Hi Marta, we've got six surveying firms ready to try a small autonomous survey boat with outriggers, and I want the first ones in their hands this season. They map depths in ponds, rivers and reservoirs, mostly from a rowing boat today. Ours should run planned lines alone, pair each sounding with a position and radio it ashore. After the pilots I expect 60 a year. Parts and labour need to stay under €5,000 a boat, with little money sunk in tooling.

Two people carry it, so 35 kg at most with its battery. Keep it within 1.8 m long and 1.6 m wide on the water, and 0.9 m wide in the van. It should float 5 kg of extra instruments, work in 0.3 m of fresh water and cope with 0.15 m chop. I need 2.5 hours at 1.5 m/s with enough left to get home. It'll hit gravel, stumps and low branches, and somebody will lift it by one float. People wade beside it, so fingers mustn't reach the propellers (ISO 13857). Everything above water is IP66.

Customers use a 155 mm GNSS antenna with a 5/8-11 UNC thread and a TNC socket, and a 200 kHz transducer with an M20 × 1.5 stem. With the boat level, the two must sit within 0.15 m of each other in plan. Power is a 25.6 V pack, changed on the bank without tools. Our shop has mills, lathes, a press brake, printers and a paint booth. We can buy in castings, forgings, laminates, plastic and rubber mouldings, laser cutting, gears, springs, plating and circuit boards.

**Design reasoning**

## What the brief asks of the structure

The boat is estimated at 27 kg. With 5 kg of instruments the floats must carry 32 kg and keep a reserve. The worst structural case is not on the water: it is the laden boat lifted by the nose of one float, which I estimate puts 68 N·m into one strut. The sounder will strike the bottom, so it has to give way. The van's 0.9 m rules out fixed outriggers at a useful spread.

## Where the boat floats

| Option | For | Against |
|---|---|---|
| Main hull afloat, small outrigger floats | Short struts | Thrusters under a 380 mm hull have at most a 0.19 m steering lever; electronics sit in the wet hull |
| Main hull clear, two large floats | 0.6 m steering lever; a leaking float does not wet the electronics | Struts carry the whole boat |

I take the second. Each float is 180 mm across and holds about 31 litres: π × 0.09² × 1.06 m gives 27, and the ends add 4. Together they displace about 60 litres, so the boat floats them roughly half sunk, with the keel about 180 mm above the water.

The float axes are 1,198 mm apart. Using the full 1.6 m would lengthen the arm from pivot to float from 323 to 434 mm and raise the struts' bending by a third.

## Getting from 1.38 m to 0.77 m

Detachable beams would pass the van limit, but leave loose parts on the bank. Instead each outrigger swings 50° down about a rail beside the hull. Folded, the band clamps are the outermost points, 772 mm apart.

Each strut is one solid piece with its knuckle. At 20 mm diameter, 68 N·m gives 68,000 / 785 mm³ = 87 MPa, against a yield of about 240 MPa. Afloat, buoyancy presses the knuckle against a stop in its bracket. A lock screw holds it there when the boat is lifted: 45 N·m on a 21 mm arm is 2.1 kN, or 56 MPa on its 7 mm tip.

A disc spring brakes each pivot: 2.2 kN × 2 faces × 13 mm × 0.21 ≈ 12 N·m. Two per side give 24 N·m against the outrigger's estimated 16 N·m, so it stays up while being folded if the friction is at least 0.14. That has to be tried with wet bushes; if it drops, the springs must be stiffer.

## Thrust without a rudder

One propeller and a rudder need a servo and another moving seal. Two thrusters steer by their speed difference, and stop the boat by reversing.

| Each thruster | Needed | Available |
|---|---|---|
| Torque at 3,400 rpm | 0.53 N·m, estimated | 1 N·m continuous, 1.8 N·m for 2 s |
| Motor current | 0.53 / 0.065 = 8 A | 15 A continuous from the motor; the driver is rated 35 A |
| Thrust on bearings | about 48 N | two 6001 ball bearings, rated in kilonewtons |

Direct drive meets this without a gearbox, which also serves the cost aim. The motor is a dry pod inside the float's flooded tail. Water cools its aluminium housing, and two lip seals with grease between them close the shaft.

The propeller runs in an 80 mm duct with about 2 mm of tip clearance. Slots of 7.8 mm in the outlet guard would be far enough from the blades, but a fingertip could touch the turning nut 6 mm behind them. So the guard is closed over hub and nut, and its slots are 5.1 mm wide and at least 11 mm from anything that turns. At the inlet, 28 ribs would leave 7.4 mm slots, for which 20 mm is asked, and the blades lie about 17 mm behind. The duct has 36 ribs, whose inner edges leave 2π × 42 / 36 − 2 = 5.3 mm, for which 10 mm is enough. A hoop halfway along stiffens them against a pushing finger. A skeg below takes the ground.

## Sounding under the antenna

The antenna stands on the foredeck, and the transducer hangs on a stem 90 mm aft of it. The transducer's face is 15 mm above the floats' bottoms. A rigid stem would pass every strike into the hull. This one turns on friction washers that slip at 5.5 N·m, or 5.5 / 0.235 = 23 N at the transducer, and kicks 65° aft. Going astern, a nylon screw shears at about 90 N.

The corrections antenna folds aft once its knob is loosened. Whether it gives way to a branch with the knob tight has to be tried.

## Shells and metal at 60 a year

An injection tool for a 945 mm shell costs tens of thousands of euros, hundreds per boat in the first year. Hand laminating needs little tooling but hours per hull. Formed ASA sheet fits the cost aim better.

| Pieces | Material | Process | What it asks of the shape |
|---|---|---|---|
| Hull, deck, hatch | ASA | thermoformed, trimmed, drilled | draft; hull in a hollow tool and deck over a raised one, so both glued faces are tool faces |
| Floats, tails | HDPE | rotationally moulded | even walls; holes drilled later |
| Brackets, struts | aluminium 6061 | milled; strut shanks turned | cutter radii in pockets |
| Sleeves, plugs, motor housings, sounder stem | aluminium 6061 | turned; stem tongue milled | round forms |
| Bulkheads, tray, backing plates | aluminium 5052 | laser-cut, bent where needed | one thickness per piece |
| Propellers, ducts, hinge, electronics box | PA12 | powder printed | no tooling; running bores drilled |
| Shafts, lock screws | stainless 316 | turned | shaft seats and seal land ground |
| Pole bracket, propeller guards | stainless 316 | laser-cut; bracket bent | flat blanks |

One tail shape serves both sides, with the unused cable hole plugged. That saves a second mould.

Motors, bearings, seals, antennas, transducer, battery, drivers, receiver, sounder, radio and instrument clamps are bought.

## Battery, hatch and leads

The battery stands low between two bulkheads, which also tie the outrigger brackets together across the hull. Two turn buttons open the hatch, and two wing nuts free the battery. The hatch closes on an 8 mm foam seal squeezed by 2.8 mm.

The battery leaves too little floor in the tray for 5 kg of extra instruments. They go on the rails beside the hull instead, in IP66 cases with their own power: each rail has two tube clamps 260 mm apart, with an M6 thread on top. All 5 kg on one rail bends it with 49 N × 0.33 m / 4 = 4 N·m, or 2.4 MPa, and heels the boat by an estimated half degree.

Each thruster lead runs from a keyed stern socket to its float, with slack for the fold. The sounder lead unplugs under the hull. The lamps, handset receiver, stop button and data socket share one plug on the electronics box.

## Build and service order

1. Fit bulkheads, side frames, tray and electronics to the open hull.
2. Wire the deck on the bench, then glue it on.
3. Screw the sounder stem on from below.
4. Build each thruster, join it to its float, and slide the float onto its struts.
5. Fit the battery, the hatch, the GNSS antenna and the folding antenna.

Each float slides off its struts once its lead is unplugged and two cross bolts are out. The propeller and duct come off with the motor in place.

## Check against the brief

| Target | Verdict |
|---|---|
| 35 kg | 27 kg estimated; to be weighed |
| 1.8 × 1.6 m afloat | met: 1,619 × 1,378 mm |
| 0.9 m in the van | met: 772 mm |
| 5 kg extra | met: 60 litres against 32 kg, and four clamps on the rails to mount it |
| 0.3 m water | about 0.2 m draft estimated; to be tested |
| 0.15 m chop | to be tested; the duct bores have only about 70 mm of cover, by estimate, and the transducer's face lies 75 mm below the float axes. A trough is 75 mm deep, so unless the floats follow it, both come up into air and must be set deeper |
| 2.5 h at 1.5 m/s | to be tested. About 200 W, assuming 2 m/s at full power, and 75% of 819 Wh give 3 h; the boat turns home at 25% |
| Antenna to transducer, 0.15 m | met: 90 mm when level |
| Antenna and transducer threads, 25.6 V | met: 5/8-11 UNC stud, TNC plug, M20 × 1.5 socket, 25.6 V pack |
| Battery change without tools | met: turn buttons, wing nuts and plug are worked by hand |
| Finger guards | outlet met: 5.1 mm slots at least 11 mm from nut, hub and blades, where 10 is asked; inlet met as drawn: 5.3 mm slots about 17 mm from the blades, where 10 is asked. Whether the printed ribs stay within 6 mm is to be tested with a gauge pushed between them |
| IP66 | to be tested |
| Lift by one float | 87 MPa in the strut at the estimated load; to be tested |
| Gravel, stumps, low branches | not met where a float hits a stump or a bank at speed: the struts have no fore-and-aft brace and can bend, so before release each pair needs one that folds with it, at some weight. Its size and its joints to the struts have to be worked out from the force of such a blow. It passes the blow on to brackets and hull, so a braced float must be run into a post at full speed. The stem kicks and the skegs take the ground; to be tested, above all the antennas against branches |
| Planned lines, positioned soundings, radio ashore | to be tested |
| €5,000 | not costed; formed shells, shared tails and direct drive serve it. Parts, labour and the five moulds have to be priced before release, and the moulds' delivery times set against this season |

What these choices leave open:

- Each float is one chamber without foam; the sealed hull is the reserve. Whether it keeps the boat upright and dry inside with one float full has to be worked out; if not, the floats need foam.
- Hard reverse lowers the water over the ducts and may draw air. The control board must cap it at what trials allow.
- Port and starboard thruster plugs can be swapped, so directions are checked after assembly. Before release the two pairs need different keys.
- The whip antenna does not fold. If a branch breaks it, it needs a sprung foot.
- The propeller guards' narrow slots cost some thrust and gather weed; how much must be measured in the 2.5 h run.
- To fold the outriggers, the hull has to be laid on a trestle, and the lock screws need a hexagon key. Two people can't safely hold the boat and fold it too, so a trestle comes with every boat. It bears on the flat bottom between sounder stem and stern, and holds the keel 550 mm up, as the skegs swing 480 mm below it. It is 340 mm wide, as the folded floats lie 390 mm apart, so one person steadies the hull on it while the other folds.

The strut braces called for above and the trestle are not in the model yet.

design.py (build123d, millimetres) builds the pieces and their assembly, and ends with product, the parts list, where each made piece names the folder of its shop programs. Its other words: bodies: what moves as one, the first standing still; joins: how the copies of a body hold; joints: a tree, each at 0 in the pose drawn; after: joints that move first; holds_by: the pair that keeps a setting, or hand, or load; lifted: off the floor for this move; stops: copies that meet at the end of a range; cables: drawn only; order: each copy with the way it comes from, and how far; show: about six seconds of the product at work; comes_out: pulls right out; carries: the load of its use; yearly: how many are made in a year; spec: the ratings, loads, sizes and flows of such a product; drives: what moves each axis; tools: tool points with their payload. Part 1 of 4:

FILE: design.py
"""Autonomous survey boat: a white instrument hull on two folding outriggers, each with a thruster under its float's tail.

x to port, y aft from the forward brackets, z up from the soles of the skegs. Ashore it stands on its skegs and the noses of its floats.
"""

import functools
import math

from build123d import *


# ---------------------------------------------------------------- hull and deck
skin = 3
glue_line, bow_gap, bow_gap_l = 0.4, 0.8, 100  # polyurethane adhesive, in a wedge that opens to 2.4 at the skirt's edge and lies thicker at the bow
bow_y, stern_y = -380, 565
half_beam = 190
keel_z, skirt_z, rim_z, knuckle_z, deck_z = 370, 524, 550, 558, 666
flare, transom_rake = 17, 10
rim_draft, skirt_draft, stem_rake, trim = 1.5, 3, 3, 12  # the hull is formed in a hollow tool and the deck over a raised one, so both glued faces are tool faces
hull_nose_r, deck_nose_r = 8, 10
body_from, plateau_from, plateau_to = -20, 70, 375  # the parallel part of the hull, and that of the deck
stern_round = 10
hull_half = half_beam - skin - glue_line - (rim_z - skirt_z) * (math.tan(math.radians(rim_draft)) + math.tan(math.radians(skirt_draft)))
chine_share = 1 - (skirt_z - keel_z) * math.tan(math.radians(flare)) / hull_half
# y, half breadth at the skirt's lower edge
sheer_rows = [(bow_y, 7), (-340, 35), (-290, 68), (-210, 115), (-150, 146), (-90, 174), (-50, 186), (body_from, half_beam), (stern_y, half_beam)]
# y, half breadth and height of the crease, crown of the ridge above it
deck_rows = [(bow_y, 3.5, 567, 0.5), (-320, 21, 595, 3), (-240, 50, 623, 4), (-135, 89, 652, 3), (-85, 107, 663, 1), (-60, 116, deck_z, 0), (10, 142, deck_z, 0),
             (plateau_from, 160, deck_z, 0), (plateau_to, 160, deck_z, 0), (470, 156, deck_z, 0), (stern_y, 136, deck_z, 0)]
# y, the chine's share of the breadth, height of chine and of keel
hull_rows = [(bow_y, 0.8, 470, 469), (-300, 0.68, 458, 430), (-200, 0.64, 428, 394), (-100, 0.68, 396, 372), (body_from, chine_share, keel_z, keel_z), (stern_y, chine_share, keel_z, keel_z)]
# how far each corner's round runs along the side before it and the side after it
deck_blends = [(3, 3), (50, 50), (9, 9), (14, 14)]
hull_blends = [(5, 5), (30, 70), (40, 40)]

# ---------------------------------------------------------------- hatch
hatch_y, hatch_w, hatch_l, hatch_r = 225, 310, 296, 18
hatch_z, hatch_h, hatch_wall, hatch_draft = deck_z + 1.5, 17.5, 4, 5
hatch_top = hatch_z + hatch_h
coaming_w, coaming_l, coaming_h = 292, 278, 9.8
opening_w, opening_l, opening_r = 252, 238, 12
seal_w, seal_t = 6, 8  # closed-cell foam of 10 kPa, tall enough to stay squeezed as hinge, deck and hatch give and warm up
frame_y, frame_size, frame_t, frame_h, frame_rim = 223, (240, 192), 2, 16, 24  # under the hatch
frame_bond_t = 1  # the deck's polyurethane adhesive, on primed faces; spacer beads set its thickness
stay_eye_d, stay_eye_drop = 4, 10  # the stay's eye in the frame's flange
handle_y, handle_span, handle_h, handle_d, handle_bend, handle_tail, handle_thread = 332, 122, 25, 6, 12, 13.5, 18
hinge_y, hinge_z, hinge_open = 69, 675, 100  # behind the dome
hinge_bore, cartridge_d, hinge_shaft_l, knurl, leaf_play = 4.5, 8, 12, 0.08, 0.6  # two torque inserts
leaf_w, leaf_t, leaf_l, leaf_r = 32, 7, 55, 5
leaf_screws = [(x, 116) for x in (9, -9)]
block_w, block_from, ear_r = 62, -21, 7
block_screws = [(x, 55) for x in (24, -24)]
catch_xs, catch_y, ledge_z = (90, -90), 406, 676  # behind the hatch
keeper_w, keeper_t, ledge_w, keeper_pitch, keeper_screw_z = 60, 5, 34, 46, 674
keeper_bar_size, keeper_bar_t = (240, 10), 3  # inside the skirt
catch_arm, catch_w, catch_t, catch_bore = 27, 20, 7.5, 8.3
catch_post_d, catch_post_l, catch_spring_d, catch_recess = 8, 18, 12, 2  # the spacer stands on the deck's outside: it and the button alone set the spring's length

# ---------------------------------------------------------------- outriggers
pivot_x, pivot_z, bracket_ys = 276, 448, (0, 380)
strut_angle, strut_offset, fold = 40, 10, 50  # the fold's travel
bracket_t, bracket_top, bracket_bottom = 26, 35, -41
window_x, window_z, window_w, window_h, window_r = -53, -2, 48, 60, 6.5
pocket_depth, corner_r, recess_depth, recess_rim = 19, 4.2, 6, 5
knuckle_t, hub_r, knuckle_l, shoulder_angle, shoulder_r = 21, 18, 66, 20, 20
bush_d, bush_flange_d, bush_flange_t, bush_l = 18, 35, 1.5, 10
fold_washer_t, fold_spring, fold_spring_set = 1, (14.3, 34, 1.5), 1.95  # 2.2 kN on both flanges brakes each strut with 12 N m
pocket_floor = bracket_t / 2 - pocket_depth
strut_inset = pocket_floor + bush_flange_t + knuckle_t / 2
strut_ys = (bracket_ys[0] + strut_inset, bracket_ys[1] - strut_inset)
stop_rise, stop_to, crank_to = 11, 40.5, 52  # the stop face's height over the pivot; along the strut, its end and that of the crank up to the shank
heel = (12, -13)  # where the knuckle's underside leaves its hub
journal_d, pilot_d, pilot_depth, plug_flange_t, plug_l = 14, 14.05, 2, 3, 22
fold_washer_at = strut_inset + knuckle_t / 2 + bush_flange_t
plug_at = fold_washer_at + fold_washer_t + fold_spring_set
countersink_d = 18
rail_d, rail_wall, plug_bore = 40, 1.5, 32
rail_from = plug_at + plug_flange_t
rail_l = bracket_ys[1] - bracket_ys[0] - 2 * rail_from
rail_clamp_at, rail_clamp_w, rail_clamp_top, rail_clamp_thread = 60, 20, 34, 12  # for extra instruments; from the bracket's middle, and from the rail's axis
lock_tilt, lock_arm, lock_seat, lock_ball_at, lock_ball_d = 20, 21, 35, 45.5, 15  # the lock screw's line rises inboard and passes over the pivot; along it, the nose's face and the ball
lobe_at, lobe_r, lobe_back = 10, 27.5, 155  # the lobe on the knuckle that the screw's tip bears on
lock_inset = 3
lock_ys = (bracket_ys[0] + lock_inset, bracket_ys[1] - lock_inset)
lock_d, lock_tip_d, lock_tip_l, lock_relief_d, lock_relief, lock_turns = 10, 7, 2.5, 7.7, (36, 38.5), 8
lock_key, lock_key_depth, lock_top, pellet_d, pellet_l, pellet_at = 5, 5, 51.5, 3, 4, 20
bolt_zs, bolt_depth, backing_size, backing_t = (419, 445, 471), 16, (27, 74), 5  # M6 from inside the hull
root_to, root_z, root_foot, root_waist, root_tip = 199, 450, (52, 104), (38, 92), (32, 83)
strut_d, strut_l = 20, 270  # from the pivot
sleeve_d, sleeve_l, sleeve_bolt_at = 32, 54, 11
gasket_d, gasket_bore, gasket_t, gasket_set = 32, 20.2, 2, 1.6
shank_d, shank_tip_d, root_r, tie_depth = 20, 14, 2, 20  # the sleeve's shank, right through the float
liner_d, liner_wall, liner_mouth_d, pin_liner_d, pin_liner_wall = 25, 2.3, 23.6, 16, 1.8  # polyethylene pipe, DIN 8074
cushion_d, cushion_t, cushion_set = 28, 6, 5  # rubber takes up the float's scatter and creep along the shank
wide_washers = {5: (15, 1.2), 6: (18, 1.6), 8: (30, 2)}

# ---------------------------------------------------------------- floats
float_r, float_z, float_wall = 90, 190, 3
float_nose, nose_l = -385, 120
float_step, land_to, float_end, land_r, neck_r = 794, 826, 888, 85.6, 84.6  # the tail's slit mouth springs to the land; the neck is 1% under its bore
boss_reach, boss_tip_d, boss_taper = 131, 46, 11
well_d, well_depth, well_round = 38, 14, 4.5  # the tie screw's head lies in a well of the bilge
float_drain_r, pin_liner_l = 58, 168
strut_reach = (pivot_z + strut_offset * math.cos(math.radians(strut_angle)) - float_z) / math.sin(math.radians(strut_angle))
float_x = pivot_x + strut_offset * math.sin(math.radians(strut_angle)) + strut_reach * math.cos(math.radians(strut_angle))
sleeve_from = strut_reach - boss_reach - sleeve_l
socket_depth = strut_l - sleeve_from
tunnel_l = boss_reach + float_r - well_depth
shank_to = sleeve_l + tunnel_l + cushion_set
band_y, band_w, band_t = 816, 36, 0.8
seat_r = float_r - band_t
tail_pin_y, tail_pin_d, tail_pin_l, tail_pin_thread = 862, 12, 2 * seat_r + 0.2, 17

# ---------------------------------------------------------------- thrusters, measured aft from the housing's mouth
pod_y, pod_drop = 1033.5, 108  # below the float's axis: the tail roofs the duct, which lies a propeller's diameter under water
flange_d, flange_l, barrel_d, housing_l, nose_d, nose_to = 70, 16, 56, 92, 28, 118
mouth_d, mouth_l, shield_d, shield_to = 54, 9, 52, 19
stator_d, stator_bore, stack_from, stack_to, end_turns = 50, 29, 28, 62, 7
rotor_d, rotor_bore, collar_d = 28, 14, 16
bearing_bore, bearing_d, bearing_w, bearing_ring_d, aft_bearing_at, wave_t = 12, 28, 8, 17.1, 72, 1  # 6001
shaft_d, land_d, lip_seal_d, lip_seal_w, lip_seal_ats = 12, 11.9, 20, 5, (106, 113)  # the after bearing slips over the seals' land
cap_bolt_r, tail_bolt_r, pod_thread = 31, 22, 10
standoff_l, standoff_across, standoff_thread, standoff_hole = 10, 7, 7.5, 8.5
motor_plate_d, motor_plate_t, motor_sink_d, motor_pad_d, motor_pad_t = 64, 8, 9.2, 50, 8  # the pad is squeezed by 10 to 28% as the tail's wall strays by 0.7
cap_t, cap_l, cap_d, cap_room_d, cap_floor, cap_spigot_l = 5, 22, 50, 44, 9, 8.8
groove_at, groove_w, groove_d = 4.5, 2.7, 50.8  # O-ring 50 x 2
wire_hole_d, wire_hole_r = 7, 20
tail_wall, tail_from, tail_taper_from, tail_tip, tail_tip_r = 3.5, float_step + 1, 960, 1225, 40
slit_count, slit_w, slit_l = 6, 10, 42
# the gondola under the tail: y, depth of its belly below the float's axis, radius of the belly, half breadth at the axis
gondola_r, tail_end_r, duct_from = 41, 34, housing_l + standoff_l + motor_plate_t
tail_to = pod_y + housing_l + standoff_l
gondola_rows = [(842, 76, gondola_r, gondola_r), (895, 127, gondola_r, gondola_r), (955, pod_drop + gondola_r, gondola_r, gondola_r), (1005, pod_drop + gondola_r, gondola_r, gondola_r),
                (1060, pod_drop + gondola_r, gondola_r, 29), (tail_to, pod_drop + tail_end_r, tail_end_r, 7)]
skeg_w, skeg_round, skeg_drain_at, skeg_drain_d = 20, 6, (1090, 180), 6
# y and depth: leading edge, sole, and the horn that runs under the duct
skeg_corners = [(960, 125), (1085, float_z), (1130, float_z), (1234, 181), (1234, 161), (1118, 161), (1118, 125)]
lead_hole_y, cooling_hole_d, cooling_hole_ys = 922, 10, (900, 955, 1075)
tail_gland_d, tail_gland_h, tail_gland_thread = 32, 18, 11  # M32 x 1.5: the motor's plug passes through its hole and its nut
gland_flat_depth, gland_flat_from, gland_ramp = 4, 899, 16
duct_hub_l, duct_ring_from, duct_l, duct_bore, duct_d, duct_seat, duct_spacer_d = 34, 30, 84, 80, 94, 8, 6
rib_count, rib_t, rib_depth = 36, 2, 5
guard_at, guard_t, guard_bolt_r, guard_gap, guard_bar = duct_l + 1.5, 1.5, 46.5, 5.1, 1.5
prop_at, prop_hub_d, prop_hub_l, prop_pitch, drive_pin_d, drive_pin_l = 146, 30, 30, 84, 4, 22
blade_rows, blade_edge = [(10, 20, 5), (17, 26, 4.2), (24, 31, 3.5), (31, 30, 2.9), (37, 16, 2.3)], 1.1  # radius, chord, thickness
prop_play, prop_washer = 0.3, (8.4, 21, 4)  # the nut, at 6 N m, draws the washer onto the shaft's shoulder and leaves the hub this end play
prop_bore, bearing_seat_d, shaft_shoulder, shaft_to = land_d + 0.2, bearing_bore + 0.008, prop_at + prop_hub_l + prop_play, 192

# ---------------------------------------------------------------- antennas and fittings
dome_y, dome_d, dome_z, dome_nub_d, dome_nub_z = -35, 155, 690, 10, 43
pedestal_d, stud_d, stud_pitch, stud_l = 26, 15.875, 25.4 / 11, 19  # 5/8-11 UNC, the survey standard
stud_collar_t, swivel_d, swivel_l, swivel_waist_d, swivel_waist_l, swivel_screw_at, swivel_screw_l = 6, 12, 15, 9.5, 5.4, 7, 8  # the stud's spigot in the pedestal
through_d, through_pitch, through_l = 20, 1.5, 20  # M20 x 1.5 through the skin
coax_x, lanyard_d, dust_cap_x, dust_cap_rise = -33, 1.5, -84, 5
tnc_d, tnc_pitch, tnc_l, tnc_ferrule_d, tnc_plug_l, coax_hole_d = 11.11, 25.4 / 28, 6, 7, 26, 12.5  # 7/16-28 UNEF
lamp_xs, lamp_y = (29, -29), -124
whip_at = (-110, 500)
pole_x, pole_y, pole_pivot_z, pole_foot_z, pole_fold = 86, 495, 740, 783, 90
pole_d, pole_l = 18, 600  # its tip
ferrule_d, ferrule_l, ferrule_depth = 36, 60, 56
jack_d, jack_pitch, jack_l, jack_hole_d = 15.875, 25.4 / 24, 26, 16.2  # the pole antenna's own N jack, 5/8-24 UNEF
cheek_t, cheek_x = 5, 106
cheek_w, cheek_r, friction_d, friction_t, stop_pin_r, stop_pin_d, stop_pin_l = 48, 32, 40, 1.5, 26, 8, 16
pole_plug_z = pole_foot_z - cheek_t - 7
pole_boot_z = pole_plug_z - 18
post_t, post_r, post_foot, post_screw_pitch, post_thread, post_base = 10, 21, 50, 32, 13, (40, 62)
post_x = cheek_x + friction_t + post_t / 2
stem_y, stem_d, stem_z, stem_socket = 55, 32, 149, 26  # the transducer's face lies 15 above the floats' bottoms
# the stem's kick-up hinge, behind the forefoot
kick_drop, kick, tongue_t, tongue_w, tongue_l, kick_bore = 20, 65, 18, 26, 35, 8.2
kick_washer, kick_spring, kick_spring_set = (8.4, 24, 1.5), (8.2, 16, 0.9), 1  # 0.9 kN on two washers: it slips at 5.5 N m, or 23 N at the transducer; the water pushes with 4 N at 2 m/s
shear_screw_at = (-tongue_w / 2 - 2, 20)  # ahead of the tongue, below the pivot: the plumb stop, which shears at about 90 N on the transducer going astern
lug_t, lug_l, lug_foot, lug_screw_x, lug_screw_pitch = 4, 56, 26, 27, 40
lug_x = tongue_t / 2 + kick_washer[2]
stem_lead_at, stem_lead_d, sounder_socket_at = 50, 10, (-56, 84)
fairing_w, fairing_nose, fairing_tail, fairing_h, fairing_wall = 38, 32, 90, 123, 1.5
fence_w, fence_t = 14, 2  # under water
# plates that spread the fittings' loads under the skin
plate_t, stern_plate_size, stern_plate_y, stern_plate_window, dome_plate_size, dome_plate_y = 4, (256, 54), 497, (140, 26), (110, 72), -18
stem_plate_w, stem_plate_to, stem_plate_h, stem_plate_xs = 84, 92, 55, (28, -28)
catch_plate_size = (230, 40)
# on the stern, x and z
motor_sockets, pole_gland, stop_button_at, main_switch_at, vent_at = [(58, 628), (-58, 628)], (100, 632), (0, 615), (112, 590), (-112, 590)
socket_d, socket_l, socket_flange_t, coupling_d, coupling_l, motor_plug_l = 21, 17, 3, 24, 10, 56
data_socket_at, small_socket_d, small_socket_l, small_coupling_l, loom_plug_l = (-60, 585), 16, 12, 7, 22
port_at, port_hole_d = (0, 448), 108
drain_at, drain_flange_t = (80, 0), 7  # x and y, where the bottom is lowest ashore

# ---------------------------------------------------------------- inside
bulkhead_t, bulkhead_flange, bulkhead_back = 3, 40, 20  # the web's after face lies this far aft of the bolts
bulkhead_bottom, bulkhead_top, bulkhead_half, flange_from, flange_to = 396, 614, 142, 403, 495
bay_from, bay_to = bracket_ys[0] + bulkhead_back, bracket_ys[1] + bulkhead_back - bulkhead_t
tray_z, tray_t, tray_w, tray_side, tray_end, tray_end_w = 400, 2, 224, 16, 28, 180
tray_bolt_xs, tray_bolt_z = (70, -70), 418
tray_windows = [(164, 130, 76), (262, 130, 88)]  # y, width, length
battery_y, battery_w, battery_l, battery_h = 216, 170, 204, 130
battery_z = tray_z + tray_t
cradle_t, cradle_w, cradle_l, rod_x, rod_l = 8, 212, 228, 97, 170
bar_y, bar_w, bar_l, bar_h = battery_y - 40, 44, 228, 14
ear_t, clinch_holes, sealing_washers, sealing_t = 3, {4: 5.4, 5: 6.4}, {4: 12, 5: 14, 6: 18}, 1.5
hand_hole_at, hand_hole_size, stay_at = (0, 557), (190, 72), (100, 603)
lightening_at, lightening_d, module_window_d = (100, 480), 44, 40
# units on the bulkheads: x, z, width, height, depth, and the ears' holes from the middle
driver_size, driver_ats = (50, 84, 24, (32, 0)), [(58, 555), (-58, 555)]
contactor_size, contactor_at = (50, 40, 34, (31, 0)), (0, 452)
fuse_size, fuse_at = (26, 64, 26, (0, 39)), (124, 555)
service_size, service_at = (16, 40, 22, (0, 27)), (0, 550)
bus_size, bus_at = (26, 64, 26, (0, 39)), (-124, 555)
drive_fuse_size, drive_fuse_ats = (40, 16, 22, (27, 0)), [(74, 440), (-74, 440)]
shunt_size, shunt_at = (20, 48, 18, (0, 31)), (-124, 462)
module_size, receiver_at, sounder_at, radio_at = (62, 48, 26, (37, 0)), (90, 456), (0, 456), (-90, 456)
phase_plug_size, phase_plug_out, handset_size, handset_at = (20, 8), 10, (44, 26, 10), (-75, 56)
grommet_hole = 26
box_z, box_w, box_h, box_depth, box_wall, box_ear = 562, 236, 104, 42, 2.5, (125, 30)
box_post, board_rise, board_t, lid_t = (111, 45), 11, 1.6, 3
loom_x, loom_rise = 8, 28  # the socket in the box's top, for all leads from the deck
control_size, control_x, power_size, power_x, board_inset = (116, 80), -46, (84, 80), 62, 5
# plugs on the boards, x and y from each board's middle
control_plugs = {"power": (48, 0), "receiver": (36, -32), "sounder": (12, -32), "radio": (-20, -32), "port driver": (-50, 14), "starboard driver": (-50, -8), "port lamp": (30, 32), "starboard lamp": (8, 32),
                 "handset": (-16, 32), "shunt": (-50, -22), "data": (48, 20)}
power_plugs = {"control": (-33, 0), "supply": (33, 16), "stop": (33, -3), "coil": (33, -19)}
notch_w, notch_depth = 7, 12

pitches = {3: 0.5, 4: 0.7, 5: 0.8, 6: 1, 8: 1.25, 10: 1.5}
tap_drills = {4: 3.3, 5: 4.2, 6: 5, 8: 6.8, 10: 8.5}
clear = {3: 3.4, 4: 4.5, 5: 5.5, 6: 6.6, 8: 9}
up = (Align.CENTER, Align.CENTER, Align.MIN)
down = (Align.CENTER, Align.CENTER, Align.MAX)


# ================================================================ helpers
def tan(degrees):
    return math.tan(math.radians(degrees))


def swung(point, degrees):
    """A point of a sketch, turned about the origin."""
    return tuple(Vector(point).rotate(Axis.Z, degrees))[:2]


def half_section(*points):
    """Half of a round piece's section, as radius and height."""
    with BuildSketch(Plane.XZ) as section:
        Polygon(*points, align=None)
    return section.sketch


def steps(*lengths):
    """The half section of a stepped shaft: its first height, then each diameter with the height at which it ends."""
    z, points = lengths[0], [(0, lengths[0])]
    for d, to in lengths[1:]:
        points += [(d / 2, z), (d / 2, to)]
        z = to
    return half_section(*dict.fromkeys(points), (0, z))


def rims(part, *wanted):
    """The round edges of a turned piece that have these diameters and heights."""
    return [e for e in part.edges().filter_by(GeomType.CIRCLE) if any(abs(e.radius - d / 2) < 1e-3 and (e.arc_center - Vector(0, 0, z)).length < 1e-3 for d, z in wanted)]


def corners_at(sketch, *points):
    return [v for v in sketch.vertices() if any(math.dist((v.X, v.Y), p) < 1e-3 for p in points)]


def drill_point(d):
    return d / 2 / tan(59)


def drilled_depth(depth, pitch):
    return depth + 3 * pitch


def blind_hole(d, depth, tapped=False):
    """What a drill, and a tap after it, take out below z = 0."""
    core, deep = (tap_drills[d], drilled_depth(depth, pitches[d])) if tapped else (d, depth)
    thread = [(d / 2, -depth), (core / 2, -depth)] if tapped else []
    with BuildPart(mode=Mode.PRIVATE) as hole:
        revolve(half_section((0, 2), (d / 2, 2), *thread, (core / 2, -deep), (0, -deep - drill_point(core))), Axis.Z)
    return hole.part


def flange(start, end, t, height):
    """A flange bent up at one thickness' radius, to the right of the line where the flat ends."""
    start, run = Vector(start), Vector(end) - Vector(start)
    with BuildPart(mode=Mode.PRIVATE) as bent:
        with BuildSketch(Plane(start, x_dir=run.cross(Vector(0, 0, 1)), z_dir=-run)):
            with BuildLine():
                RadiusArc((0, 0), (2 * t, 2 * t), -2 * t)
                Polyline((2 * t, 2 * t), (2 * t, height), (t, height), (t, 2 * t))
                RadiusArc((t, 2 * t), (0, t), t)
                Line((0, t), (0, 0))
            make_face()
        extrude(amount=-run.length)
    return bent.part


def plate(size, radius, t, holes):
    """A rounded rectangle, with each hole as x, y and diameter."""
    with BuildPart() as flat:
        with BuildSketch():
            RectangleRounded(*size, radius)
            for x, y, d in holes:
                with Locations((x, y)):
                    Circle(d / 2, mode=Mode.SUBTRACT)
        extrude(amount=t)
    return flat.part


def facing(at, way, x_dir=None):
    return Location(Plane(at, x_dir=x_dir, z_dir=way))


def under(place, depth):
    """The place so far behind another, looking the other way: where its nut goes."""
    return place * Pos(0, 0, -depth) * Rot(180, 0, 0)


# ================================================================ the lines of hull and deck
def faired(rows, y):
    """The offsets at y, on a curve through the rows that never overshoots them."""
    k = min(max(sum(row[0] <= y for row in rows) - 1, 0), len(rows) - 2)
    rates = [[(v - u) / (b[0] - a[0]) for u, v in zip(a, b)] for a, b in zip(rows, rows[1:])]
    slopes = [rates[0], *([2 * p * q / (p + q) if p * q > 0 else 0 for p, q in zip(a, b)] for a, b in zip(rates, rates[1:])), rates[-1]]
    h = rows[k + 1][0] - rows[k][0]
    t = (y - rows[k][0]) / h
    return [(1 + 2 * t) * (1 - t) ** 2 * a + t * (1 - t) ** 2 * h * p + t * t * (3 - 2 * t) * b + t * t * (t - 1) * h * q
            for a, b, p, q in zip(rows[k], rows[k + 1], slopes[k], slopes[k + 1])][1:]


def sheer(y, inset):
    """Half breadth of a line that runs so far inside the skirt's lower edge."""
    (here,), (further,) = faired(sheer_rows, y), faired(sheer_rows, y + 0.01)
    return here - inset * math.hypot(1, (further - here) / 0.01)


def deck_corners(y, past=0):
    """Half a station of the deck: skirt, knuckle, shoulder, crease, ridge."""
    crease, height, crown = faired(deck_rows, y)
    knuckle = sheer(y, (knuckle_z - skirt_z) * tan(skirt_draft))
    shoulder = (knuckle - 0.33 * (knuckle - crease), knuckle_z + 0.48 * (height - knuckle_z))
    return [(sheer(y, -past * tan(skirt_draft)), skirt_z - past), (knuckle, knuckle_z), shoulder, (crease, height), (0, height + crown)]


def hull_corners(y, past=0):
    """Half a station of the hull: rim, foot of the glued strake, chine, keel."""
    share, chine, keel = faired(hull_rows, y)
    inset = half_beam - hull_half + bow_gap * max(1 - (y - bow_y) / bow_gap_l, 0) ** 2
    strake = sheer(y, inset)
    return [(sheer(y, inset - (rim_z + past - skirt_z) * tan(rim_draft)), rim_z + past), (strake, skirt_z), (strake * share, chine), (0, keel)]


def station(corners, blends, y, wall, past):
    """The section at y with its corners rounded, a wall's thickness inside the outer surface."""
    here, further = ([Vector(x, y, z) for x, z in corners(at, past)] for at in (y, y + 0.01))
    here, further = (half + [Vector(-p.X, p.Y, p.Z) for p in half[-2::-1]] for half in (here, further))
    way = 1 if here[1].Z > here[0].Z else -1
    inward = [Vector(a.Z - b.Z, 0, b.X - a.X).normalized() * way for a, b in zip(here, here[1:])]
    points, shorter = [], []
    for k, (p, q) in enumerate(zip(here, further)):
        before, after = inward[max(k - 1, 0)], inward[min(k, len(inward) - 1)]
        mitre = (before + after).normalized()
        points.append(p + mitre * (wall * math.hypot(1, mitre.dot(q - p) / 0.01) / mitre.dot(after)))
        shorter.append(wall * tan(before.get_angle(after) / 2))
    edges, last = [], points[0]
    for k, legs in enumerate([*blends, *(b[::-1] for b in blends[-2::-1])], 1):
        into, out = (points[k] + (points[n] - points[k]).normalized() * min(leg - shorter[k], 0.47 * (points[n] - points[k]).length) for n, leg in zip((k - 1, k + 1), legs))
        edges += [Edge.make_line(last, into), Edge.make_bezier(into, points[k], out)]
        last = out
    return Face(Wire([*edges, Edge.make_line(last, points[-1]), Edge.make_line(points[-1], points[0])]))


def spaced(first, last, count):
    return [first + (last - first) * k / (count - 1) for k in range(count)]


def abaft(y, z, rise, radius, draft):
    """What lies aft of a transom that breaks at y, z: drafted on one side, raked over the rise on the other."""
    far, near = (y - abs(rise) * tan(transom_rake), z + rise), (y + abs(rise) * tan(draft), z - rise)
    with BuildSketch(Plane.YZ) as side:
        Polygon(near, (y, z), far, (y + 50, far[1]), (y + 50, near[1]), align=None)
        fillet(corners_at(side, (y, z)), radius)
    return side.sketch


def ahead(y, z, rise, radius):
    """What lies ahead of a round stem that starts at y, z and rakes aft over the rise."""
    tip = y - radius * (math.sqrt(2) - 1)
    with BuildPart(mode=Mode.PRIVATE) as waste:
        with BuildSketch(Plane.XY.offset(z)) as plan:
            Polygon((0, tip), (-60, tip + 60), (-60, tip - 30), (60, tip - 30), (60, tip + 60), align=None)
            fillet(corners_at(plan, (0, tip)), radius)
        extrude(amount=abs(rise) * math.hypot(1, tan(stem_rake)), dir=(0, abs(rise) * tan(stem_rake), rise))
    return waste.part


deck_break = stern_y - (knuckle_z - skirt_z) * tan(skirt_draft)
hull_break = stern_y - (half_beam - hull_half)
hull_bow = bow_y + half_beam - hull_half + 1.5 * bow_gap


@functools.cache
def deck_body(wall=0, past=0):
    """The deck as a solid; with a wall, the room under it, which runs past the skirt's edge."""
    cut = lambda y: station(deck_corners, deck_blends, y, wall, past)
    with BuildPart(mode=Mode.PRIVATE) as body:
        loft([cut(y) for y in spaced(bow_y + wall, plateau_from, 22)])
        extrude(cut(plateau_from), plateau_to - plateau_from, dir=(0, 1, 0))
        loft([cut(y) for y in spaced(plateau_to, stern_y + 5, 5)])
        add(ahead(bow_y + wall, skirt_z - 2 * trim, 150, deck_nose_r - wall), mode=Mode.SUBTRACT)
        extrude(abaft(deck_break - wall, knuckle_z, 150, 40 - wall, skirt_draft), 250, both=True, mode=Mode.SUBTRACT)
        fillet(body.edges().filter_by(lambda e: (box := e.bounding_box()).min.Y > stern_y - 50 and box.max.Z > skirt_z + 1 and box.size.Y < 25), stern_round - wall)
        with BuildSketch(Plane.XY.offset(deck_z - wall)):
            with Locations((0, hatch_y)):
                RectangleRounded(coaming_w - 2 * wall, coaming_l - 2 * wall, hatch_r - 3 - wall)
        extrude(amount=coaming_h, taper=hatch_draft)
        fillet(body.faces().sort_by(Axis.Z)[-1].edges(), 5 - wall)
        fillet(max(body.faces().filter_by(lambda f: f.inner_wires()), key=lambda f: f.center().Z).inner_wires()[0].edges(), 3 + wall)
    return body.part


@functools.cache
def hull_body(wall=0, past=0):
    """The hull as a solid; with a wall, the room in it, which runs past the rim."""
    cut = lambda y: station(hull_corners, hull_blends, y, wall, past)
    with BuildPart(mode=Mode.PRIVATE) as body:
        loft([cut(y) for y in spaced(hull_bow + wall, body_from, 16)])
        extrude(cut(body_from), stern_y - body_from, dir=(0, 1, 0))
        add(ahead(hull_bow + wall, rim_z + 2 * trim, -150, hull_nose_r - wall), mode=Mode.SUBTRACT)
        extrude(abaft(hull_break - wall, skirt_z, -200, 40 - wall, rim_draft), 250, both=True, mode=Mode.SUBTRACT)
        fillet(body.edges().filter_by(lambda e: (box := e.bounding_box()).min.Y > stern_y - 50 and box.min.Z < rim_z - 1), stern_round - skin - wall)
    return body.part


@functools.cache
def hatch_body(wall=0, past=0):
    with BuildPart(mode=Mode.PRIVATE) as body:
        grow = 2 * (past * tan(hatch_draft) - wall)
        with BuildSketch(Plane.XY.offset(-past)):
            RectangleRounded(hatch_w + grow, hatch_l + grow, hatch_r + grow / 2)
        extrude(amount=hatch_h + past - wall, taper=hatch_draft)
        fillet(body.faces().sort_by(Axis.Z)[-1].edges(), 6 - wall)
    return body.part


# ================================================================ places
sides = (1, -1)  # port, starboard
stations = [(s, k) for s in sides for k in (0, 1)]  # forward, aft
hull_side = lambda z: hull_half - (skirt_z - z) * tan(flare)
side_normal = lambda s: Vector(s, 0, -tan(flare)).normalized()
on_side = lambda s, y, z: facing((s * hull_side(z), y, z), side_normal(s), (0, 1, 0))
on_deck = lambda x, y: Pos(x, y, deck_z)
on_stern = lambda x, z: facing((x, deck_break - (z - knuckle_z) * tan(transom_rake), z), (0, 1, tan(transom_rake)), (1, 0, 0))
on_hatch = lambda x, y: Pos(x, y, hatch_top)
on_skirt = lambda x: facing((x, hatch_y + hatch_l / 2 - (keeper_screw_z - hatch_z) * tan(hatch_draft), keeper_screw_z), (0, 1, tan(hatch_draft)), (1, 0, 0))
at_pivot = lambda s, y: facing((s * pivot_x, y, pivot_z), (0, -s, 0), (s, 0, 0))  # x outboard, y up
at_knuckle = lambda s, k: at_pivot(s, strut_ys[k]) * Rot(0, 0, -strut_angle)  # x down the strut
on_strut = lambda s, k, u: at_knuckle(s, k) * Pos(u, strut_offset, 0) * Rot(0, 90, 0)  # z down the strut
on_rail = lambda s, k, inward: facing((s * pivot_x, bracket_ys[k] + (1 - 2 * k) * inward, pivot_z), (0, 1 - 2 * k, 0))  # z toward the other bracket
strut_way = lambda s: Vector(s, 0, -tan(strut_angle)).normalized()
strut_up = lambda s: Vector(s * tan(strut_angle), 0, 1).normalized()
lock_way = lambda s: Vector(s, 0, -tan(lock_tilt)).normalized()
in_float = lambda s, y=0: facing((s * float_x, y, float_z), (0, 1, 0), -strut_way(s))  # z aft, x up the struts
in_tail = lambda s: facing((s * float_x, 0, float_z), (0, 1, 0), (-1, 0, 0))  # z aft, y up
in_pod = lambda s, z=0: in_tail(s) * Pos(0, -pod_drop, pod_y + z)
forward = lambda x, z: facing((x, bay_from, z), (0, 1, 0), (-1, 0, 0))  # on the bulkheads, z into the bay
aft = lambda x, z: facing((x, bay_to, z), (0, -1, 0), (1, 0, 0))
on_pole = lambda z: Pos(pole_x, pole_y, z)
on_knob = lambda x: facing((x, pole_y, pole_pivot_z), (1, 0, 0), (0, 1, 0))
in_box = lambda x, z, height: forward(x, box_z + z) * Pos(0, 0, height)
on_transom = lambda x, z: facing((x, hull_break - (skirt_z - z) * tan(transom_rake), z), (0, 1, -tan(transom_rake)), (1, 0, 0))
drain, inspection_port = facing((*drain_at, keel_z), (0, 0, -1)), on_transom(*port_at)
on_keel = lambda x, y: facing((x, y, keel_z), (0, 0, -1))
kick_z = keel_z - kick_drop
on_stem = lambda drop: facing((0, stem_y, kick_z - drop), (0, 0, -1), (-1, 0, 0))  # z down the stem, y aft
on_kick = lambda s, x, at=(0, 0): facing((s * x, stem_y + at[0], kick_z - at[1]), (s, 0, 0), (0, s, 0))  # z outboard, y up
loom_socket = facing((loom_x, bay_from + loom_rise, box_z + box_h / 2), (0, 0, 1), (1, 0, 0))


def on_foredeck(x, y):
    def point(across, along):
        (crease, height), (_, ridge) = deck_corners(along)[-2:]
        return Vector(across, along, ridge + (height - ridge) * abs(across) / crease)

    return facing(point(x, y), (point(x + 1, y) - point(x - 1, y)).cross(point(x, y + 1) - point(x, y - 1)))


def ears(at, size):
    return [(at[0] + way * size[3][0], at[1] + way * size[3][1]) for way in (1, -1)]


def board_holes(size):
    """One at each corner, and a pair between them on a long board."""
    return [(a * (size[0] / 2 - board_inset), b * (size[1] / 2 - board_inset)) for a in ((1, 0, -1) if size[0] > 100 else (1, -1)) for b in (1, -1)]


side_bolts = [on_side(s, bracket_ys[k], z) for s, k in stations for z in bolt_zs]
lamps = [on_foredeck(x, lamp_y) for x in lamp_xs]
post_screws = [(post_x, pole_y + way * post_screw_pitch / 2) for way in (1, -1)]
handle_feet = [(s * handle_span / 2, handle_y) for s in sides]
keeper_screws = [on_skirt(x + way * keeper_pitch / 2) for x in catch_xs for way in (1, -1)]
box_ears = [(a * box_ear[0], b * box_ear[1]) for a in (1, -1) for b in (1, -1)]
box_posts = [(a * box_post[0], b * box_post[1]) for a in (1, -1) for b in (1, -1)]
board_screws = [(middle + x, z) for middle, size in ((control_x, control_size), (power_x, power_size)) for x, z in board_holes(size)]
forward_screws = [p for at in (receiver_at, sounder_at, radio_at) for p in ears(at, module_size)] + [(x, box_z + z) for x, z in box_ears]
aft_units = [*((at, driver_size) for at in driver_ats), *((at, drive_fuse_size) for at in drive_fuse_ats),
             (contactor_at, contactor_size), (fuse_at, fuse_size), (bus_at, bus_size), (service_at, service_size), (shunt_at, shunt_size)]
aft_screws = [p for unit in aft_units for p in ears(*unit)]
unit_screws = [forward(*p) for p in forward_screws] + [aft(*p) for p in aft_screws]
tray_bolts = [on(x, tray_bolt_z) for on in (forward, aft) for x in tray_bolt_xs]
stem_plate_bolts = [forward(x, tray_bolt_z) for x in stem_plate_xs]
lug_screws = [(s * lug_screw_x, stem_y + way * lug_screw_pitch / 2) for s in sides for way in (1, -1)]
phase_socket = facing((0, driver_size[1] / 2, driver_size[2] / 2), (0, 1, 0), (1, 0, 0))
pod_bolts = lambda r, first=45: [Pos(*swung((r, 0), first + 90 * k)) for k in range(4)]
motor_bolts = pod_bolts(tail_bolt_r, 0)

# each hole's place on the outside, and its drill or hole saw; what goes through the skin is bedded in sealant, which has no shape here
hull_holes = [*((p, clear[6]) for p in side_bolts), *((on_keel(*p), clear[5]) for p in lug_screws), (on_keel(*sounder_socket_at), 12.5), (drain, 20.5), (inspection_port, port_hole_d)]
deck_holes = [(on_deck(0, dome_y), 20.5), (on_deck(*whip_at), 16.5), (on_deck(coax_x, dome_y), coax_hole_d), (on_stern(*pole_gland), 12.5), *((p, 8.2) for p in lamps),
              *((on_deck(*p), clear[5]) for p in post_screws), *((on_deck(x, catch_y), clear[5]) for x in catch_xs), *((on_deck(*p), clear[4]) for p in block_screws),
              *((on_stern(*p), socket_d + 0.5) for p in motor_sockets), (on_stern(*vent_at), 12.5), (on_stern(*stop_button_at), 22.5), (on_stern(*main_switch_at), 22.5),
              (on_stern(*data_socket_at), small_socket_d + 0.5)]
hatch_holes = [(Pos(0, -hatch_y, -hatch_z) * p, d) for p, d in
               [*((on_hatch(*p), clear[6]) for p in handle_feet), *((on_hatch(*p), clear[4]) for p in leaf_screws), *((p, clear[4]) for p in keeper_screws)]]
boss_tips = [facing((boss_reach, 0, y), (1, 0, 0)) for y in strut_ys]
tail_pin_ends = [facing((way * tail_pin_l / 2, 0, tail_pin_y), (way, 0, 0)) for way in (1, -1)]
float_drain = Pos(-float_drain_r, 0, float_end)
float_holes = [*((place, liner_d) for tip in boss_tips for place in (tip, under(tip, tunnel_l))), *((end * Pos(0, 0, neck_r - tail_pin_l / 2), pin_liner_d) for end in tail_pin_ends), (float_drain, 20.5)]


def bores(holes):
    return [place * Solid.make_cylinder(d / 2, 12, Plane.XY.offset(-6)) for place, d in holes]


# ================================================================ shells and hatch
def make_hull():
    with BuildPart() as hull:
        add(hull_body())
        add(hull_body(skin, 1), mode=Mode.SUBTRACT)
        add(bores(hull_holes), mode=Mode.SUBTRACT)
    return hull.part


def hatch_opening():
    with BuildSketch() as opening:
        with Locations((0, hatch_y)):
            RectangleRounded(opening_w, opening_l, opening_r)
    return opening.sketch


def make_deck():
    with BuildPart() as deck:
        add(deck_body())
        add(deck_body(skin, 1), mode=Mode.SUBTRACT)
        extrude(Pos(0, 0, deck_z) * hatch_opening(), 2 * coaming_h, mode=Mode.SUBTRACT)
        add(bores(deck_holes), mode=Mode.SUBTRACT)
    return deck.part


def make_hatch():
    with BuildPart() as hatch:
        add(hatch_body())
        add(hatch_body(hatch_wall, 1), mode=Mode.SUBTRACT)
        add(bores(hatch_holes), mode=Mode.SUBTRACT)
    return hatch.part


frame_flat = [length / 2 - 2 * frame_t for length in frame_size]
frame_run = [half - 2 * frame_t for half in frame_flat]
frame_bends = [*(((s * frame_flat[0], -s * frame_run[1]), (s * frame_flat[0], s * frame_run[1]), frame_h) for s in sides),
               *(((s * frame_run[0], s * frame_flat[1]), (-s * frame_run[0], s * frame_flat[1]), frame_h) for s in sides)]
frame_seat = under(on_hatch(0, frame_y), hatch_wall + frame_bond_t)
stay_eyes = [facing((s * stay_at[0], -s * frame_size[1] / 2, stay_eye_drop), (0, -s, 0)) for s in sides]  # one in each long flange, so that the frame goes in either way round


def frame_floor():
    with BuildSketch() as floor:
        Rectangle(2 * frame_flat[0], 2 * frame_run[1])
        Rectangle(2 * frame_run[0], 2 * frame_flat[1])
        RectangleRounded(*(2 * (half - frame_rim) for half in frame_flat), 12, mode=Mode.SUBTRACT)
    return floor.sketch


def make_hatch_frame():
    """Keeps the hatch flat against the push of its seal, between hinge and turn buttons."""
    with BuildPart() as frame:
        extrude(frame_floor(), frame_t, dir=(0, 0, 1))
        for start, end, height in frame_bends:
            add(flange(start, end, frame_t, height))
        with Locations(*stay_eyes):
            Hole(stay_eye_d / 2, frame_t + 1)
    return frame.part


def make_frame_bond():
    """The elastic glue line over the frame's floor: it lets the hatch grow and shrink on the aluminium."""
    with BuildPart() as bond:
        extrude(frame_floor(), frame_bond_t, dir=(0, 0, -1))
    return bond.part


def make_hatch_seal():
    with BuildPart() as seal:
        with BuildSketch():
            RectangleRounded(opening_w + 2 + 2 * seal_w, opening_l + 2 + 2 * seal_w, opening_r + seal_w)
            RectangleRounded(opening_w + 2, opening_l + 2, opening_r, mode=Mode.SUBTRACT)
        extrude(amount=seal_t)
    return seal.part


def make_handle():
    half = handle_span / 2
    with BuildPart() as handle:
        with BuildLine(Plane.XZ) as bow:
            FilletPolyline((-half, -handle_tail), (-half, handle_h), (half, handle_h), (half, -handle_tail), radius=handle_bend)
        with BuildSketch(Plane((-half, 0, -handle_tail))):
            Circle(handle_d / 2)
        sweep(path=bow.line)
    return handle.part


def make_hinge_leaf():
    """About the hinge's axis. Its leaning front lies down on the block when the hatch is open."""
    seat, lean = hatch_top - hinge_z, hinge_open - 90
    front = swung((-leaf_r, 0), -lean)
    brow = (front[0] + (seat + leaf_t - front[1]) * tan(lean), seat + leaf_t)
    with BuildPart() as leaf:
        with BuildSketch(Plane.YZ) as side:
            Polygon(front, (leaf_r, 0), (leaf_r, seat), (leaf_l, seat), (leaf_l, seat + leaf_t), brow, align=None)
            fillet(corners_at(side, brow, (leaf_r, seat), (leaf_l, seat + leaf_t)), 2.5)
            Circle(leaf_r)
            Circle(hinge_bore / 2, mode=Mode.SUBTRACT)
        extrude(amount=leaf_w / 2, both=True)
        with Locations(*[(x, y - hinge_y, seat + leaf_t) for x, y in leaf_screws]):
            CounterSinkHole(clear[4] / 2, 4.5, counter_sink_angle=90)
    return leaf.part


def make_hinge_block():
    foot = deck_z - hinge_z
    with BuildPart() as block:
        with BuildSketch(Plane.YZ) as side:
            Polygon((block_from, foot), (ear_r, foot), (ear_r, ear_r), (block_from, ear_r), align=None)
            fillet(corners_at(side, (ear_r, ear_r)), ear_r)
            fillet(corners_at(side, (block_from, ear_r)), 2)
            Circle(cartridge_d / 2, mode=Mode.SUBTRACT)
        extrude(amount=block_w / 2, both=True)
        with Locations((0, 0, -leaf_r)):
            Box(leaf_w + leaf_play, 60, 20, align=up, mode=Mode.SUBTRACT)
        with Locations((0, 0, foot)):
            Box(leaf_w + leaf_play, 2 * ear_r, 20, align=up, mode=Mode.SUBTRACT)
        with Locations(*[(x, y - hinge_y, ear_r) for x, y in block_screws]):
            CounterSinkHole(clear[4] / 2, 4.5, counter_sink_angle=90)
    return block.part


def make_keeper():
    """From the foot of the hatch's after skirt. Its ledge falls away to both sides and aft, so the turn button rides up it from either way."""
    ledge, ramp, high, back, out, land = ledge_z - hatch_z, 5.5, 14, keeper_t, 22, (12, 9)
    lean = high * tan(hatch_draft)
    with BuildPart() as keeper:
        with BuildSketch(Plane.YZ):
            Polygon((0, 0), (back, 0), (back - lean, high), (-lean, high), align=None)
        extrude(amount=keeper_w / 2, both=True)
        for z, width, reach in ((0, ledge_w, out), (ledge - ramp, ledge_w, out), (ledge, land[0], back + land[1])):
            with BuildSketch(Plane((0, back / 2, z))):
                Rectangle(width, reach - back / 2, align=(Align.CENTER, Align.MIN))
        loft(ruled=True)
        with Locations(*[Pos(0, -hatch_y - hatch_l / 2, -hatch_z) * on_skirt(way * keeper_pitch / 2) * Pos(0, 0, back) for way in (1, -1)]):
            CounterSinkHole(clear[4] / 2, 4.5, counter_sink_angle=90)
    return keeper.part


keeper_threads = [(place.position.X, 0) for place in keeper_screws]


def make_keeper_bar():
    """Takes the screws of both keepers, and spreads their pull along the skirt."""
    return plate(keeper_bar_size, 2, keeper_bar_t, [(*p, 4) for p in keeper_threads])


def make_catch_plate():
    """Backs both turn buttons, so that the deck bears the boat if it is lifted by the hatch's handle."""
    return plate(catch_plate_size, 8, plate_t, [(x, 0, clear[6]) for x in catch_xs])


catch_foot = wide_washers[5][1]
catch_h = ledge_z + catch_t - deck_z - catch_foot


def make_turn_button():
    rise = catch_h - catch_t
    with BuildPart() as button:
        with BuildSketch(Plane.XY.offset(rise)):
            SlotOverall(2 * catch_arm, catch_w, rotation=90)
        extrude(amount=catch_t)
        chamfer(button.edges().group_by(Axis.Z)[0], 1)
        fillet(button.edges().group_by(Axis.Z)[-1], 1)
        Cylinder(catch_w / 2 - 0.5, rise + 3, align=up)
        with Locations((0, 0, catch_h)):
            CounterBoreHole(catch_bore / 2, catch_spring_d / 2 + 0.5, catch_recess)
    return button.part


# ================================================================ outriggers
seat_x = lambda rise: hull_side(pivot_z + rise) - pivot_x
seat_holes = [facing((seat_x(z - pivot_z), z - pivot_z, 0), (-1, tan(flare), 0)) for z in bolt_zs]
on_lock = lambda inset, along=0: Rot(0, 0, -lock_tilt) * facing((along, lock_arm, inset), (1, 0, 0), (0, 1, 0))  # z out along the screw
lock_tapped = lock_seat - lobe_at


def bracket_outline():
    toe, notch, lip, crown = (21, bracket_bottom), (12, -13), swung((stop_to, stop_rise - 2), -strut_angle), (21, bracket_top)
    chin, brow = (swung((lock_seat, lock_arm + way * 7), -lock_tilt) for way in (-1, 1))
    with BuildSketch() as outline:
        Polygon((seat_x(bracket_bottom), bracket_bottom), toe, notch, lip, chin, brow, crown, (seat_x(bracket_top), bracket_top), align=None)
        fillet(corners_at(outline, notch, chin), window_r)
        fillet(corners_at(outline, toe, lip, brow, crown), 2)
        with Locations((window_x, window_z)):
            RectangleRounded(window_w, window_h, window_r, mode=Mode.SUBTRACT)
    return outline.sketch


def bracket_pocket():
    """The room that the knuckle sweeps, between the stop that carries the boat and the stop of the folded float."""
    stop = [swung((u, stop_rise), -strut_angle) for u in (0, stop_to + 15)]
    folded = [swung(Vector(heel) + (Vector(crank_to, strut_offset - knuckle_t / 2) - Vector(heel)) * share, -strut_angle - fold) for share in (0, 1.2)]
    with BuildSketch() as pocket:
        Polygon((0, 0), stop[1], *(swung((hub_r + 1, run), lobe_back - strut_angle) for run in (-2 * lobe_r, 0)), align=None)
        Circle(lobe_r + 1, mode=Mode.INTERSECT)
        fillet(pocket.vertices().sort_by(Axis.Y)[-1], 6.2)
        Circle(hub_r + 1)
        Polygon(*stop, (stop[1][0], folded[1][1]), *folded[::-1], align=None)
        fillet(pocket.vertices().filter_by(lambda v: abs(math.hypot(v.X, v.Y) - hub_r - 1) < 1e-3 and v.Y < -1), 3)
    return pocket.sketch


def bracket_recess():
    """On both faces, under the root's fairing."""
    low, high, outer = bracket_bottom + recess_rim, bracket_top - recess_rim, window_x - window_w / 2 - recess_rim
    with BuildSketch() as recess:
        Polygon((seat_x(low) + recess_rim, low), (outer, low), (outer, high), (seat_x(high) + recess_rim, high), align=None)
        fillet(recess.vertices(), corner_r)
    return recess.sketch


def make_bracket():
    """Port aft and starboard forward, about the fold's axis; the rail comes from +z."""
    with BuildPart() as bracket:
        extrude(bracket_outline(), bracket_t / 2, both=True)
        extrude(Pos(0, 0, pocket_floor) * bracket_pocket(), pocket_depth, dir=(0, 0, 1), mode=Mode.SUBTRACT)
        for way in (1, -1):
            extrude(Pos(0, 0, way * bracket_t / 2) * bracket_recess(), recess_depth, dir=(0, 0, -way), mode=Mode.SUBTRACT)
        with Locations((0, 0, pocket_floor)):
            Hole(pilot_d / 2, pilot_depth)
        with Locations(facing((0, 0, -bracket_t / 2), (0, 0, -1))):
            CounterSinkHole(clear[8] / 2, countersink_d / 2, counter_sink_angle=90)
        with Locations(*seat_holes):
            add(blind_hole(6, bolt_depth, tapped=True), mode=Mode.SUBTRACT)
        with Locations(on_lock(lock_inset, lock_seat)):
            add(blind_hole(lock_d, lock_tapped, tapped=True), mode=Mode.SUBTRACT)
    return bracket.part


def make_mirrored_bracket():
    with BuildPart() as bracket:
        add(make_bracket())
        mirror(about=Plane.XY, mode=Mode.REPLACE)
    return bracket.part

def make_root():
    """The fairing round the bracket's web, in the bracket's frame."""
    rise = root_z - pivot_z
    seat = Plane((seat_x(rise), rise, 0), x_dir=(0, 0, 1), z_dir=(1, -tan(flare), 0))
    waist = Plane((seat_x(rise) + 10, rise - 1, 0), x_dir=(0, 0, 1), z_dir=(1, -tan(flare - 4), 0))
    tip = Plane((root_to - pivot_x, (bracket_top + bracket_bottom) / 2, 0), x_dir=(0, 0, 1), z_dir=(1, 0, 0))
    with BuildPart() as root:
        for plane, size, radius in ((seat, root_foot, 12), (waist, root_waist, 7), (tip, root_tip, 4)):
            with BuildSketch(plane):
                RectangleRounded(*size, radius)
        loft()
        with BuildSketch(tip):
            Rectangle(bracket_t + 0.8, bracket_top - bracket_bottom + 0.8)
        extrude(amount=-70, mode=Mode.SUBTRACT)
    return root.part


strut_axis, strut_swing = facing((0, strut_offset, 0), (1, 0, 0)), 0.75 * knuckle_t
strut_bolt = facing((sleeve_from + sleeve_bolt_at, strut_offset + strut_d / 2, 0), (0, 1, 0))


def strut_outline():
    """The milled blank, whose shank is still square."""
    top, bottom = strut_offset + knuckle_t / 2, strut_offset - knuckle_t / 2
    lean = strut_angle - lock_tilt
    with BuildSketch() as outline:
        Polygon((0, 0), *(swung((lobe_at, rise), lean) for rise in (0, 2 * lobe_r)), *(swung((hub_r, run), lobe_back) for run in (-lobe_r, 0)), align=None)
        Circle(lobe_r, mode=Mode.INTERSECT)
        Circle(hub_r)
        Polygon((0, 0), heel, (crank_to, bottom), (strut_l, bottom), (strut_l, top), (crank_to, top), (stop_to + 2.5, stop_rise), (0, stop_rise), align=None)
        fillet(outline.vertices().filter_by(lambda v: heel[0] - 1 < v.X < crank_to + 1 and abs(v.Y) > 0.1), 6.2)
        fillet(corners_at(outline, swung((lobe_at, math.sqrt(hub_r ** 2 - lobe_at ** 2)), lean)), corner_r)
    return outline.sketch


def strut_turning():
    """What the lathe leaves of the blank, about the shank's axis."""
    r = strut_d / 2
    run_out = knuckle_l - (strut_swing - r) / tan(shoulder_angle)
    with BuildPart(mode=Mode.PRIVATE) as turning:
        revolve(half_section((0, -2 * hub_r), (2 * hub_r, -2 * hub_r), (2 * hub_r, run_out), (strut_swing, run_out), (r, knuckle_l), (r, strut_l), (0, strut_l)), Axis.Z)
        fillet(rims(turning, (strut_d, knuckle_l)), shoulder_r)
        chamfer(rims(turning, (strut_d, strut_l)), 1)
    return turning.part


def make_strut():
    """Knuckle and solid shank in one. With the laden boat lifted by one float's nose, the shank's root takes 68 N m at most: 87 MPa, where it yields at 240."""
    with BuildPart() as strut:
        extrude(strut_outline(), knuckle_t / 2, both=True)
        add(strut_axis * strut_turning(), mode=Mode.INTERSECT)
        Hole(bush_d / 2)
        chamfer(rims(strut, (bush_d, knuckle_t / 2), (bush_d, -knuckle_t / 2)), 0.3)
        with Locations(strut_bolt):
            Hole(3.1)
    return strut.part


def make_bush():
    with BuildPart() as bush:
        revolve(steps(-bush_flange_t, (bush_flange_d, 0), (bush_d + 0.08, bush_l)), Axis.Z)
        Hole(journal_d / 2 + 0.06)
        chamfer(rims(bush, (bush_d + 0.08, bush_l), (journal_d + 0.12, -bush_flange_t)), 0.4)
    return bush.part


journal_l = plug_at - pocket_floor + pilot_depth


def make_rail_plug():
    """The knuckle turns on its journal, whose end is piloted in the bracket."""
    spigot = rail_d - 2 * rail_wall - 0.25
    with BuildPart() as plug:
        revolve(steps(-journal_l, (journal_d - 0.03, 0), (rail_d, plug_flange_t), (spigot, plug_flange_t + plug_l)), Axis.Z)
        with Locations((0, 0, plug_flange_t + plug_l)):
            Hole(plug_bore / 2, plug_l - 3)
        Hole(4)
        chamfer(rims(plug, (journal_d - 0.03, -journal_l), (rail_d, 0), (spigot, plug_flange_t + plug_l)), 0.5)
    return plug.part


def make_rail():
    with BuildPart() as rail:
        Cylinder(rail_d / 2, rail_l, align=up)
        Hole(rail_d / 2 - rail_wall)
    return rail.part


pellet_seat = facing((lock_d / 2 - 0.25, 0, pellet_at), (1, 0, 0))


def make_lock_screw():
    """At 2 N m its tip pushes the lobe, and so the knuckle against its stop, with no play. A float that pulls down with 45 N m loads the tip end on with 2.1 kN, or 56 MPa.
    It never leaves the bracket: backed off for the fold, it keeps seven turns, and its nylon pellet stops it from walking out."""
    with BuildPart() as screw:
        revolve(steps(lobe_at, (lock_tip_d, lobe_at + lock_tip_l), (lock_d, lock_relief[0]), (lock_relief_d, lock_relief[1]), (lock_d + 1, lock_ball_at)), Axis.Z)
        chamfer(rims(screw, (lock_d, lobe_at + lock_tip_l)), 0.9)
        with Locations((0, 0, lock_ball_at)):
            Sphere(lock_ball_d / 2)
        split(bisect_by=Plane.XY.offset(lock_top), keep=Keep.BOTTOM)
        with Locations((0, 0, lock_top)):
            add(blind_hole(lock_key + 0.1, lock_key_depth + 1), mode=Mode.SUBTRACT)
        extrude(hexagon(lock_key + 0.05, lock_top), -lock_key_depth, mode=Mode.SUBTRACT)
        with Locations(pellet_seat):
            add(blind_hole(pellet_d, pellet_l), mode=Mode.SUBTRACT)
    return screw.part


def make_backing_bar():
    """Takes the three bolts of a bracket, and carries their pull to the bulkhead's bend."""
    return plate(backing_size, 3, backing_t, [(0, (z - bolt_zs[1]) / math.cos(math.radians(flare)), clear[6]) for z in bolt_zs])


sleeve_bolt = facing((0, sleeve_d / 2, sleeve_bolt_at), (0, 1, 0), (0, 0, 1))


def make_sleeve():
    """Socket and shank in one: a float lifted by its nose bends the shank's root with 23 N m, or 30 MPa."""
    bore, shank_end = strut_d + 0.3, sleeve_l + tunnel_l - 3
    with BuildPart() as sleeve:
        revolve(steps(0, (sleeve_d, sleeve_l), (shank_d, shank_end), (shank_tip_d, shank_to)), Axis.Z)
        fillet(rims(sleeve, (shank_d, sleeve_l)), root_r)
        Hole(bore / 2, socket_depth)
        chamfer(rims(sleeve, (sleeve_d, 0), (bore, 0), (shank_d, shank_end)), 1)
        chamfer(rims(sleeve, (shank_tip_d, shank_to)), 0.5)
        with Locations((0, 0, shank_to)):
            add(blind_hole(8, tie_depth, tapped=True), mode=Mode.SUBTRACT)
        with Locations(sleeve_bolt):
            Hole(3.1, sleeve_d + 1)
    return sleeve.part


def make_gasket():
    return make_ring(gasket_bore, gasket_d, gasket_t)


def make_tail_pin():
    """Through tail and neck: it sets the pod plumb and takes its thrust. The screws tighten on its ends, not on the plastic."""
    with BuildPart() as pin:
        Cylinder(tail_pin_d / 2, tail_pin_l, align=up)
        chamfer(pin.edges().filter_by(GeomType.CIRCLE), 0.8)
        with Locations(Pos(0, 0, tail_pin_l), Rot(180, 0, 0)):
            add(blind_hole(6, tail_pin_thread, tapped=True), mode=Mode.SUBTRACT)
    return pin.part


def make_shank_liner():
    with BuildPart() as liner:
        Cylinder(liner_d / 2, tunnel_l, align=up)
        with Locations(Rot(180, 0, 0)):
            CounterSinkHole(liner_d / 2 - liner_wall, liner_mouth_d / 2, counter_sink_angle=90)
    return liner.part


def make_pin_liner():
    return make_ring(pin_liner_d - 2 * pin_liner_wall, pin_liner_d, pin_liner_l)


@functools.cache
def float_body(wall=0):
    """Along z, with the bosses toward x; with a wall, the room inside."""
    r, land, neck, shoulder = float_r - wall, land_r - wall, neck_r - wall, float_nose + nose_l
    ramp = [(r, float_step - 8 - wall * 0.3), (land, float_step - 1 - wall * 0.3)]
    with BuildPart(mode=Mode.PRIVATE) as body:
        with BuildSketch(Plane.XZ) as section:
            with BuildLine():
                EllipticalCenterArc((0, shoulder), r, nose_l - wall, start_angle=270, arc_size=90)
                Polyline((r, shoulder), *ramp, (land, land_to), (neck, tail_from + slit_l), (neck, float_end - wall), (0, float_end - wall), (0, float_nose + wall))
            make_face()
            fillet(corners_at(section, (neck, float_end - wall), ramp[0]), 8 - wall)
            fillet(corners_at(section, ramp[1]), 6 + wall)
        revolve(axis=Axis.Z)
        tip, length = boss_tip_d / 2 - wall * (1 + tan(boss_taper)), boss_reach - float_r + 20
        with Locations(*[p * Pos(0, 0, -wall) for p in boss_tips]):
            Cone(tip + length * tan(boss_taper) + wall * tan(boss_taper) * 2, tip + wall * tan(boss_taper) * 2, length, align=down)
        fillet(body.edges().filter_by(lambda e: abs(e.bounding_box().min.X - boss_reach + wall) < 0.01), 6 - wall)
        fillet(body.edges().filter_by(GeomType.BSPLINE).filter_by(lambda e: e.center().X > r - 12), 8 + wall)
        well = well_d / 2 + wall * (1 - tan(boss_taper))
        with Locations(*[p * Pos(0, 0, wall - tunnel_l) for p in boss_tips]):
            Cone(well + 2 * well_depth * tan(boss_taper), well, 2 * well_depth, align=down, mode=Mode.SUBTRACT)
        fillet(body.edges(Select.NEW), 6 - wall)
        fillet(body.edges().filter_by(GeomType.CIRCLE).filter_by(lambda e: abs(e.radius - well) < 1e-3), well_round + wall)
    return body.part


def make_float():
    """Moulded as a plain skin with no cores, then drilled for three lengths of pipe, which are hot-gas welded in at both ends. The mould's vent becomes the drain, through which each float is tried at 0.1 bar."""
    with BuildPart() as shell:
        add(float_body())
        add(float_body(float_wall), mode=Mode.SUBTRACT)
        add(bores(float_holes), mode=Mode.SUBTRACT)
    return shell.part


# ================================================================ thrusters
def gondola_section(y, wall=0):
    """A round belly, and flanks that run from it up into the tail."""
    (belly, r, top), further = faired(gondola_rows, y), faired(gondola_rows, y + 0.01)
    belly, r, top = (here - wall * math.hypot(1, (there - here) / 0.01) for here, there in zip((belly, r, top), further))
    lean = math.acos(r / math.hypot(top, belly - r)) - math.atan2(belly - r, top)
    x, height = r * math.cos(lean), r - belly - r * math.sin(lean)
    with BuildSketch(Plane.XY.offset(y), mode=Mode.PRIVATE) as section:
        with BuildLine():
            ThreePointArc((-x, height), (0, -belly), (x, height))
            Polyline((x, height), (top, 0), (-top, 0), (-x, height))
        make_face()
    return section.sketch


def tail_cone(wall, past):
    r, tip, middle = seat_r - wall, tail_tip_r - wall, tail_tip - tail_tip_r
    run = middle - tail_taper_from
    slope = math.degrees(math.atan2(seat_r, run) - math.asin(tail_tip_r / math.hypot(seat_r, run)))
    mouth, shoulder, brow = (r, tail_from - past), (r, tail_taper_from - wall * tan(slope / 2)), Vector(0, middle) + Vector(swung((tip, 0), slope))
    with BuildPart(mode=Mode.PRIVATE) as cone:
        with BuildSketch(Plane.YZ) as section:
            with BuildLine():
                Polyline((0, middle + tip), (0, mouth[1]), mouth, shoulder, brow)
                RadiusArc(brow, (0, middle + tip), -tip)
            make_face()
            fillet(corners_at(section, shoulder), 200 - wall)
            if past > 0:
                fillet(corners_at(section, mouth), past - 1)
        revolve(axis=Axis.Z)
    return cone.part
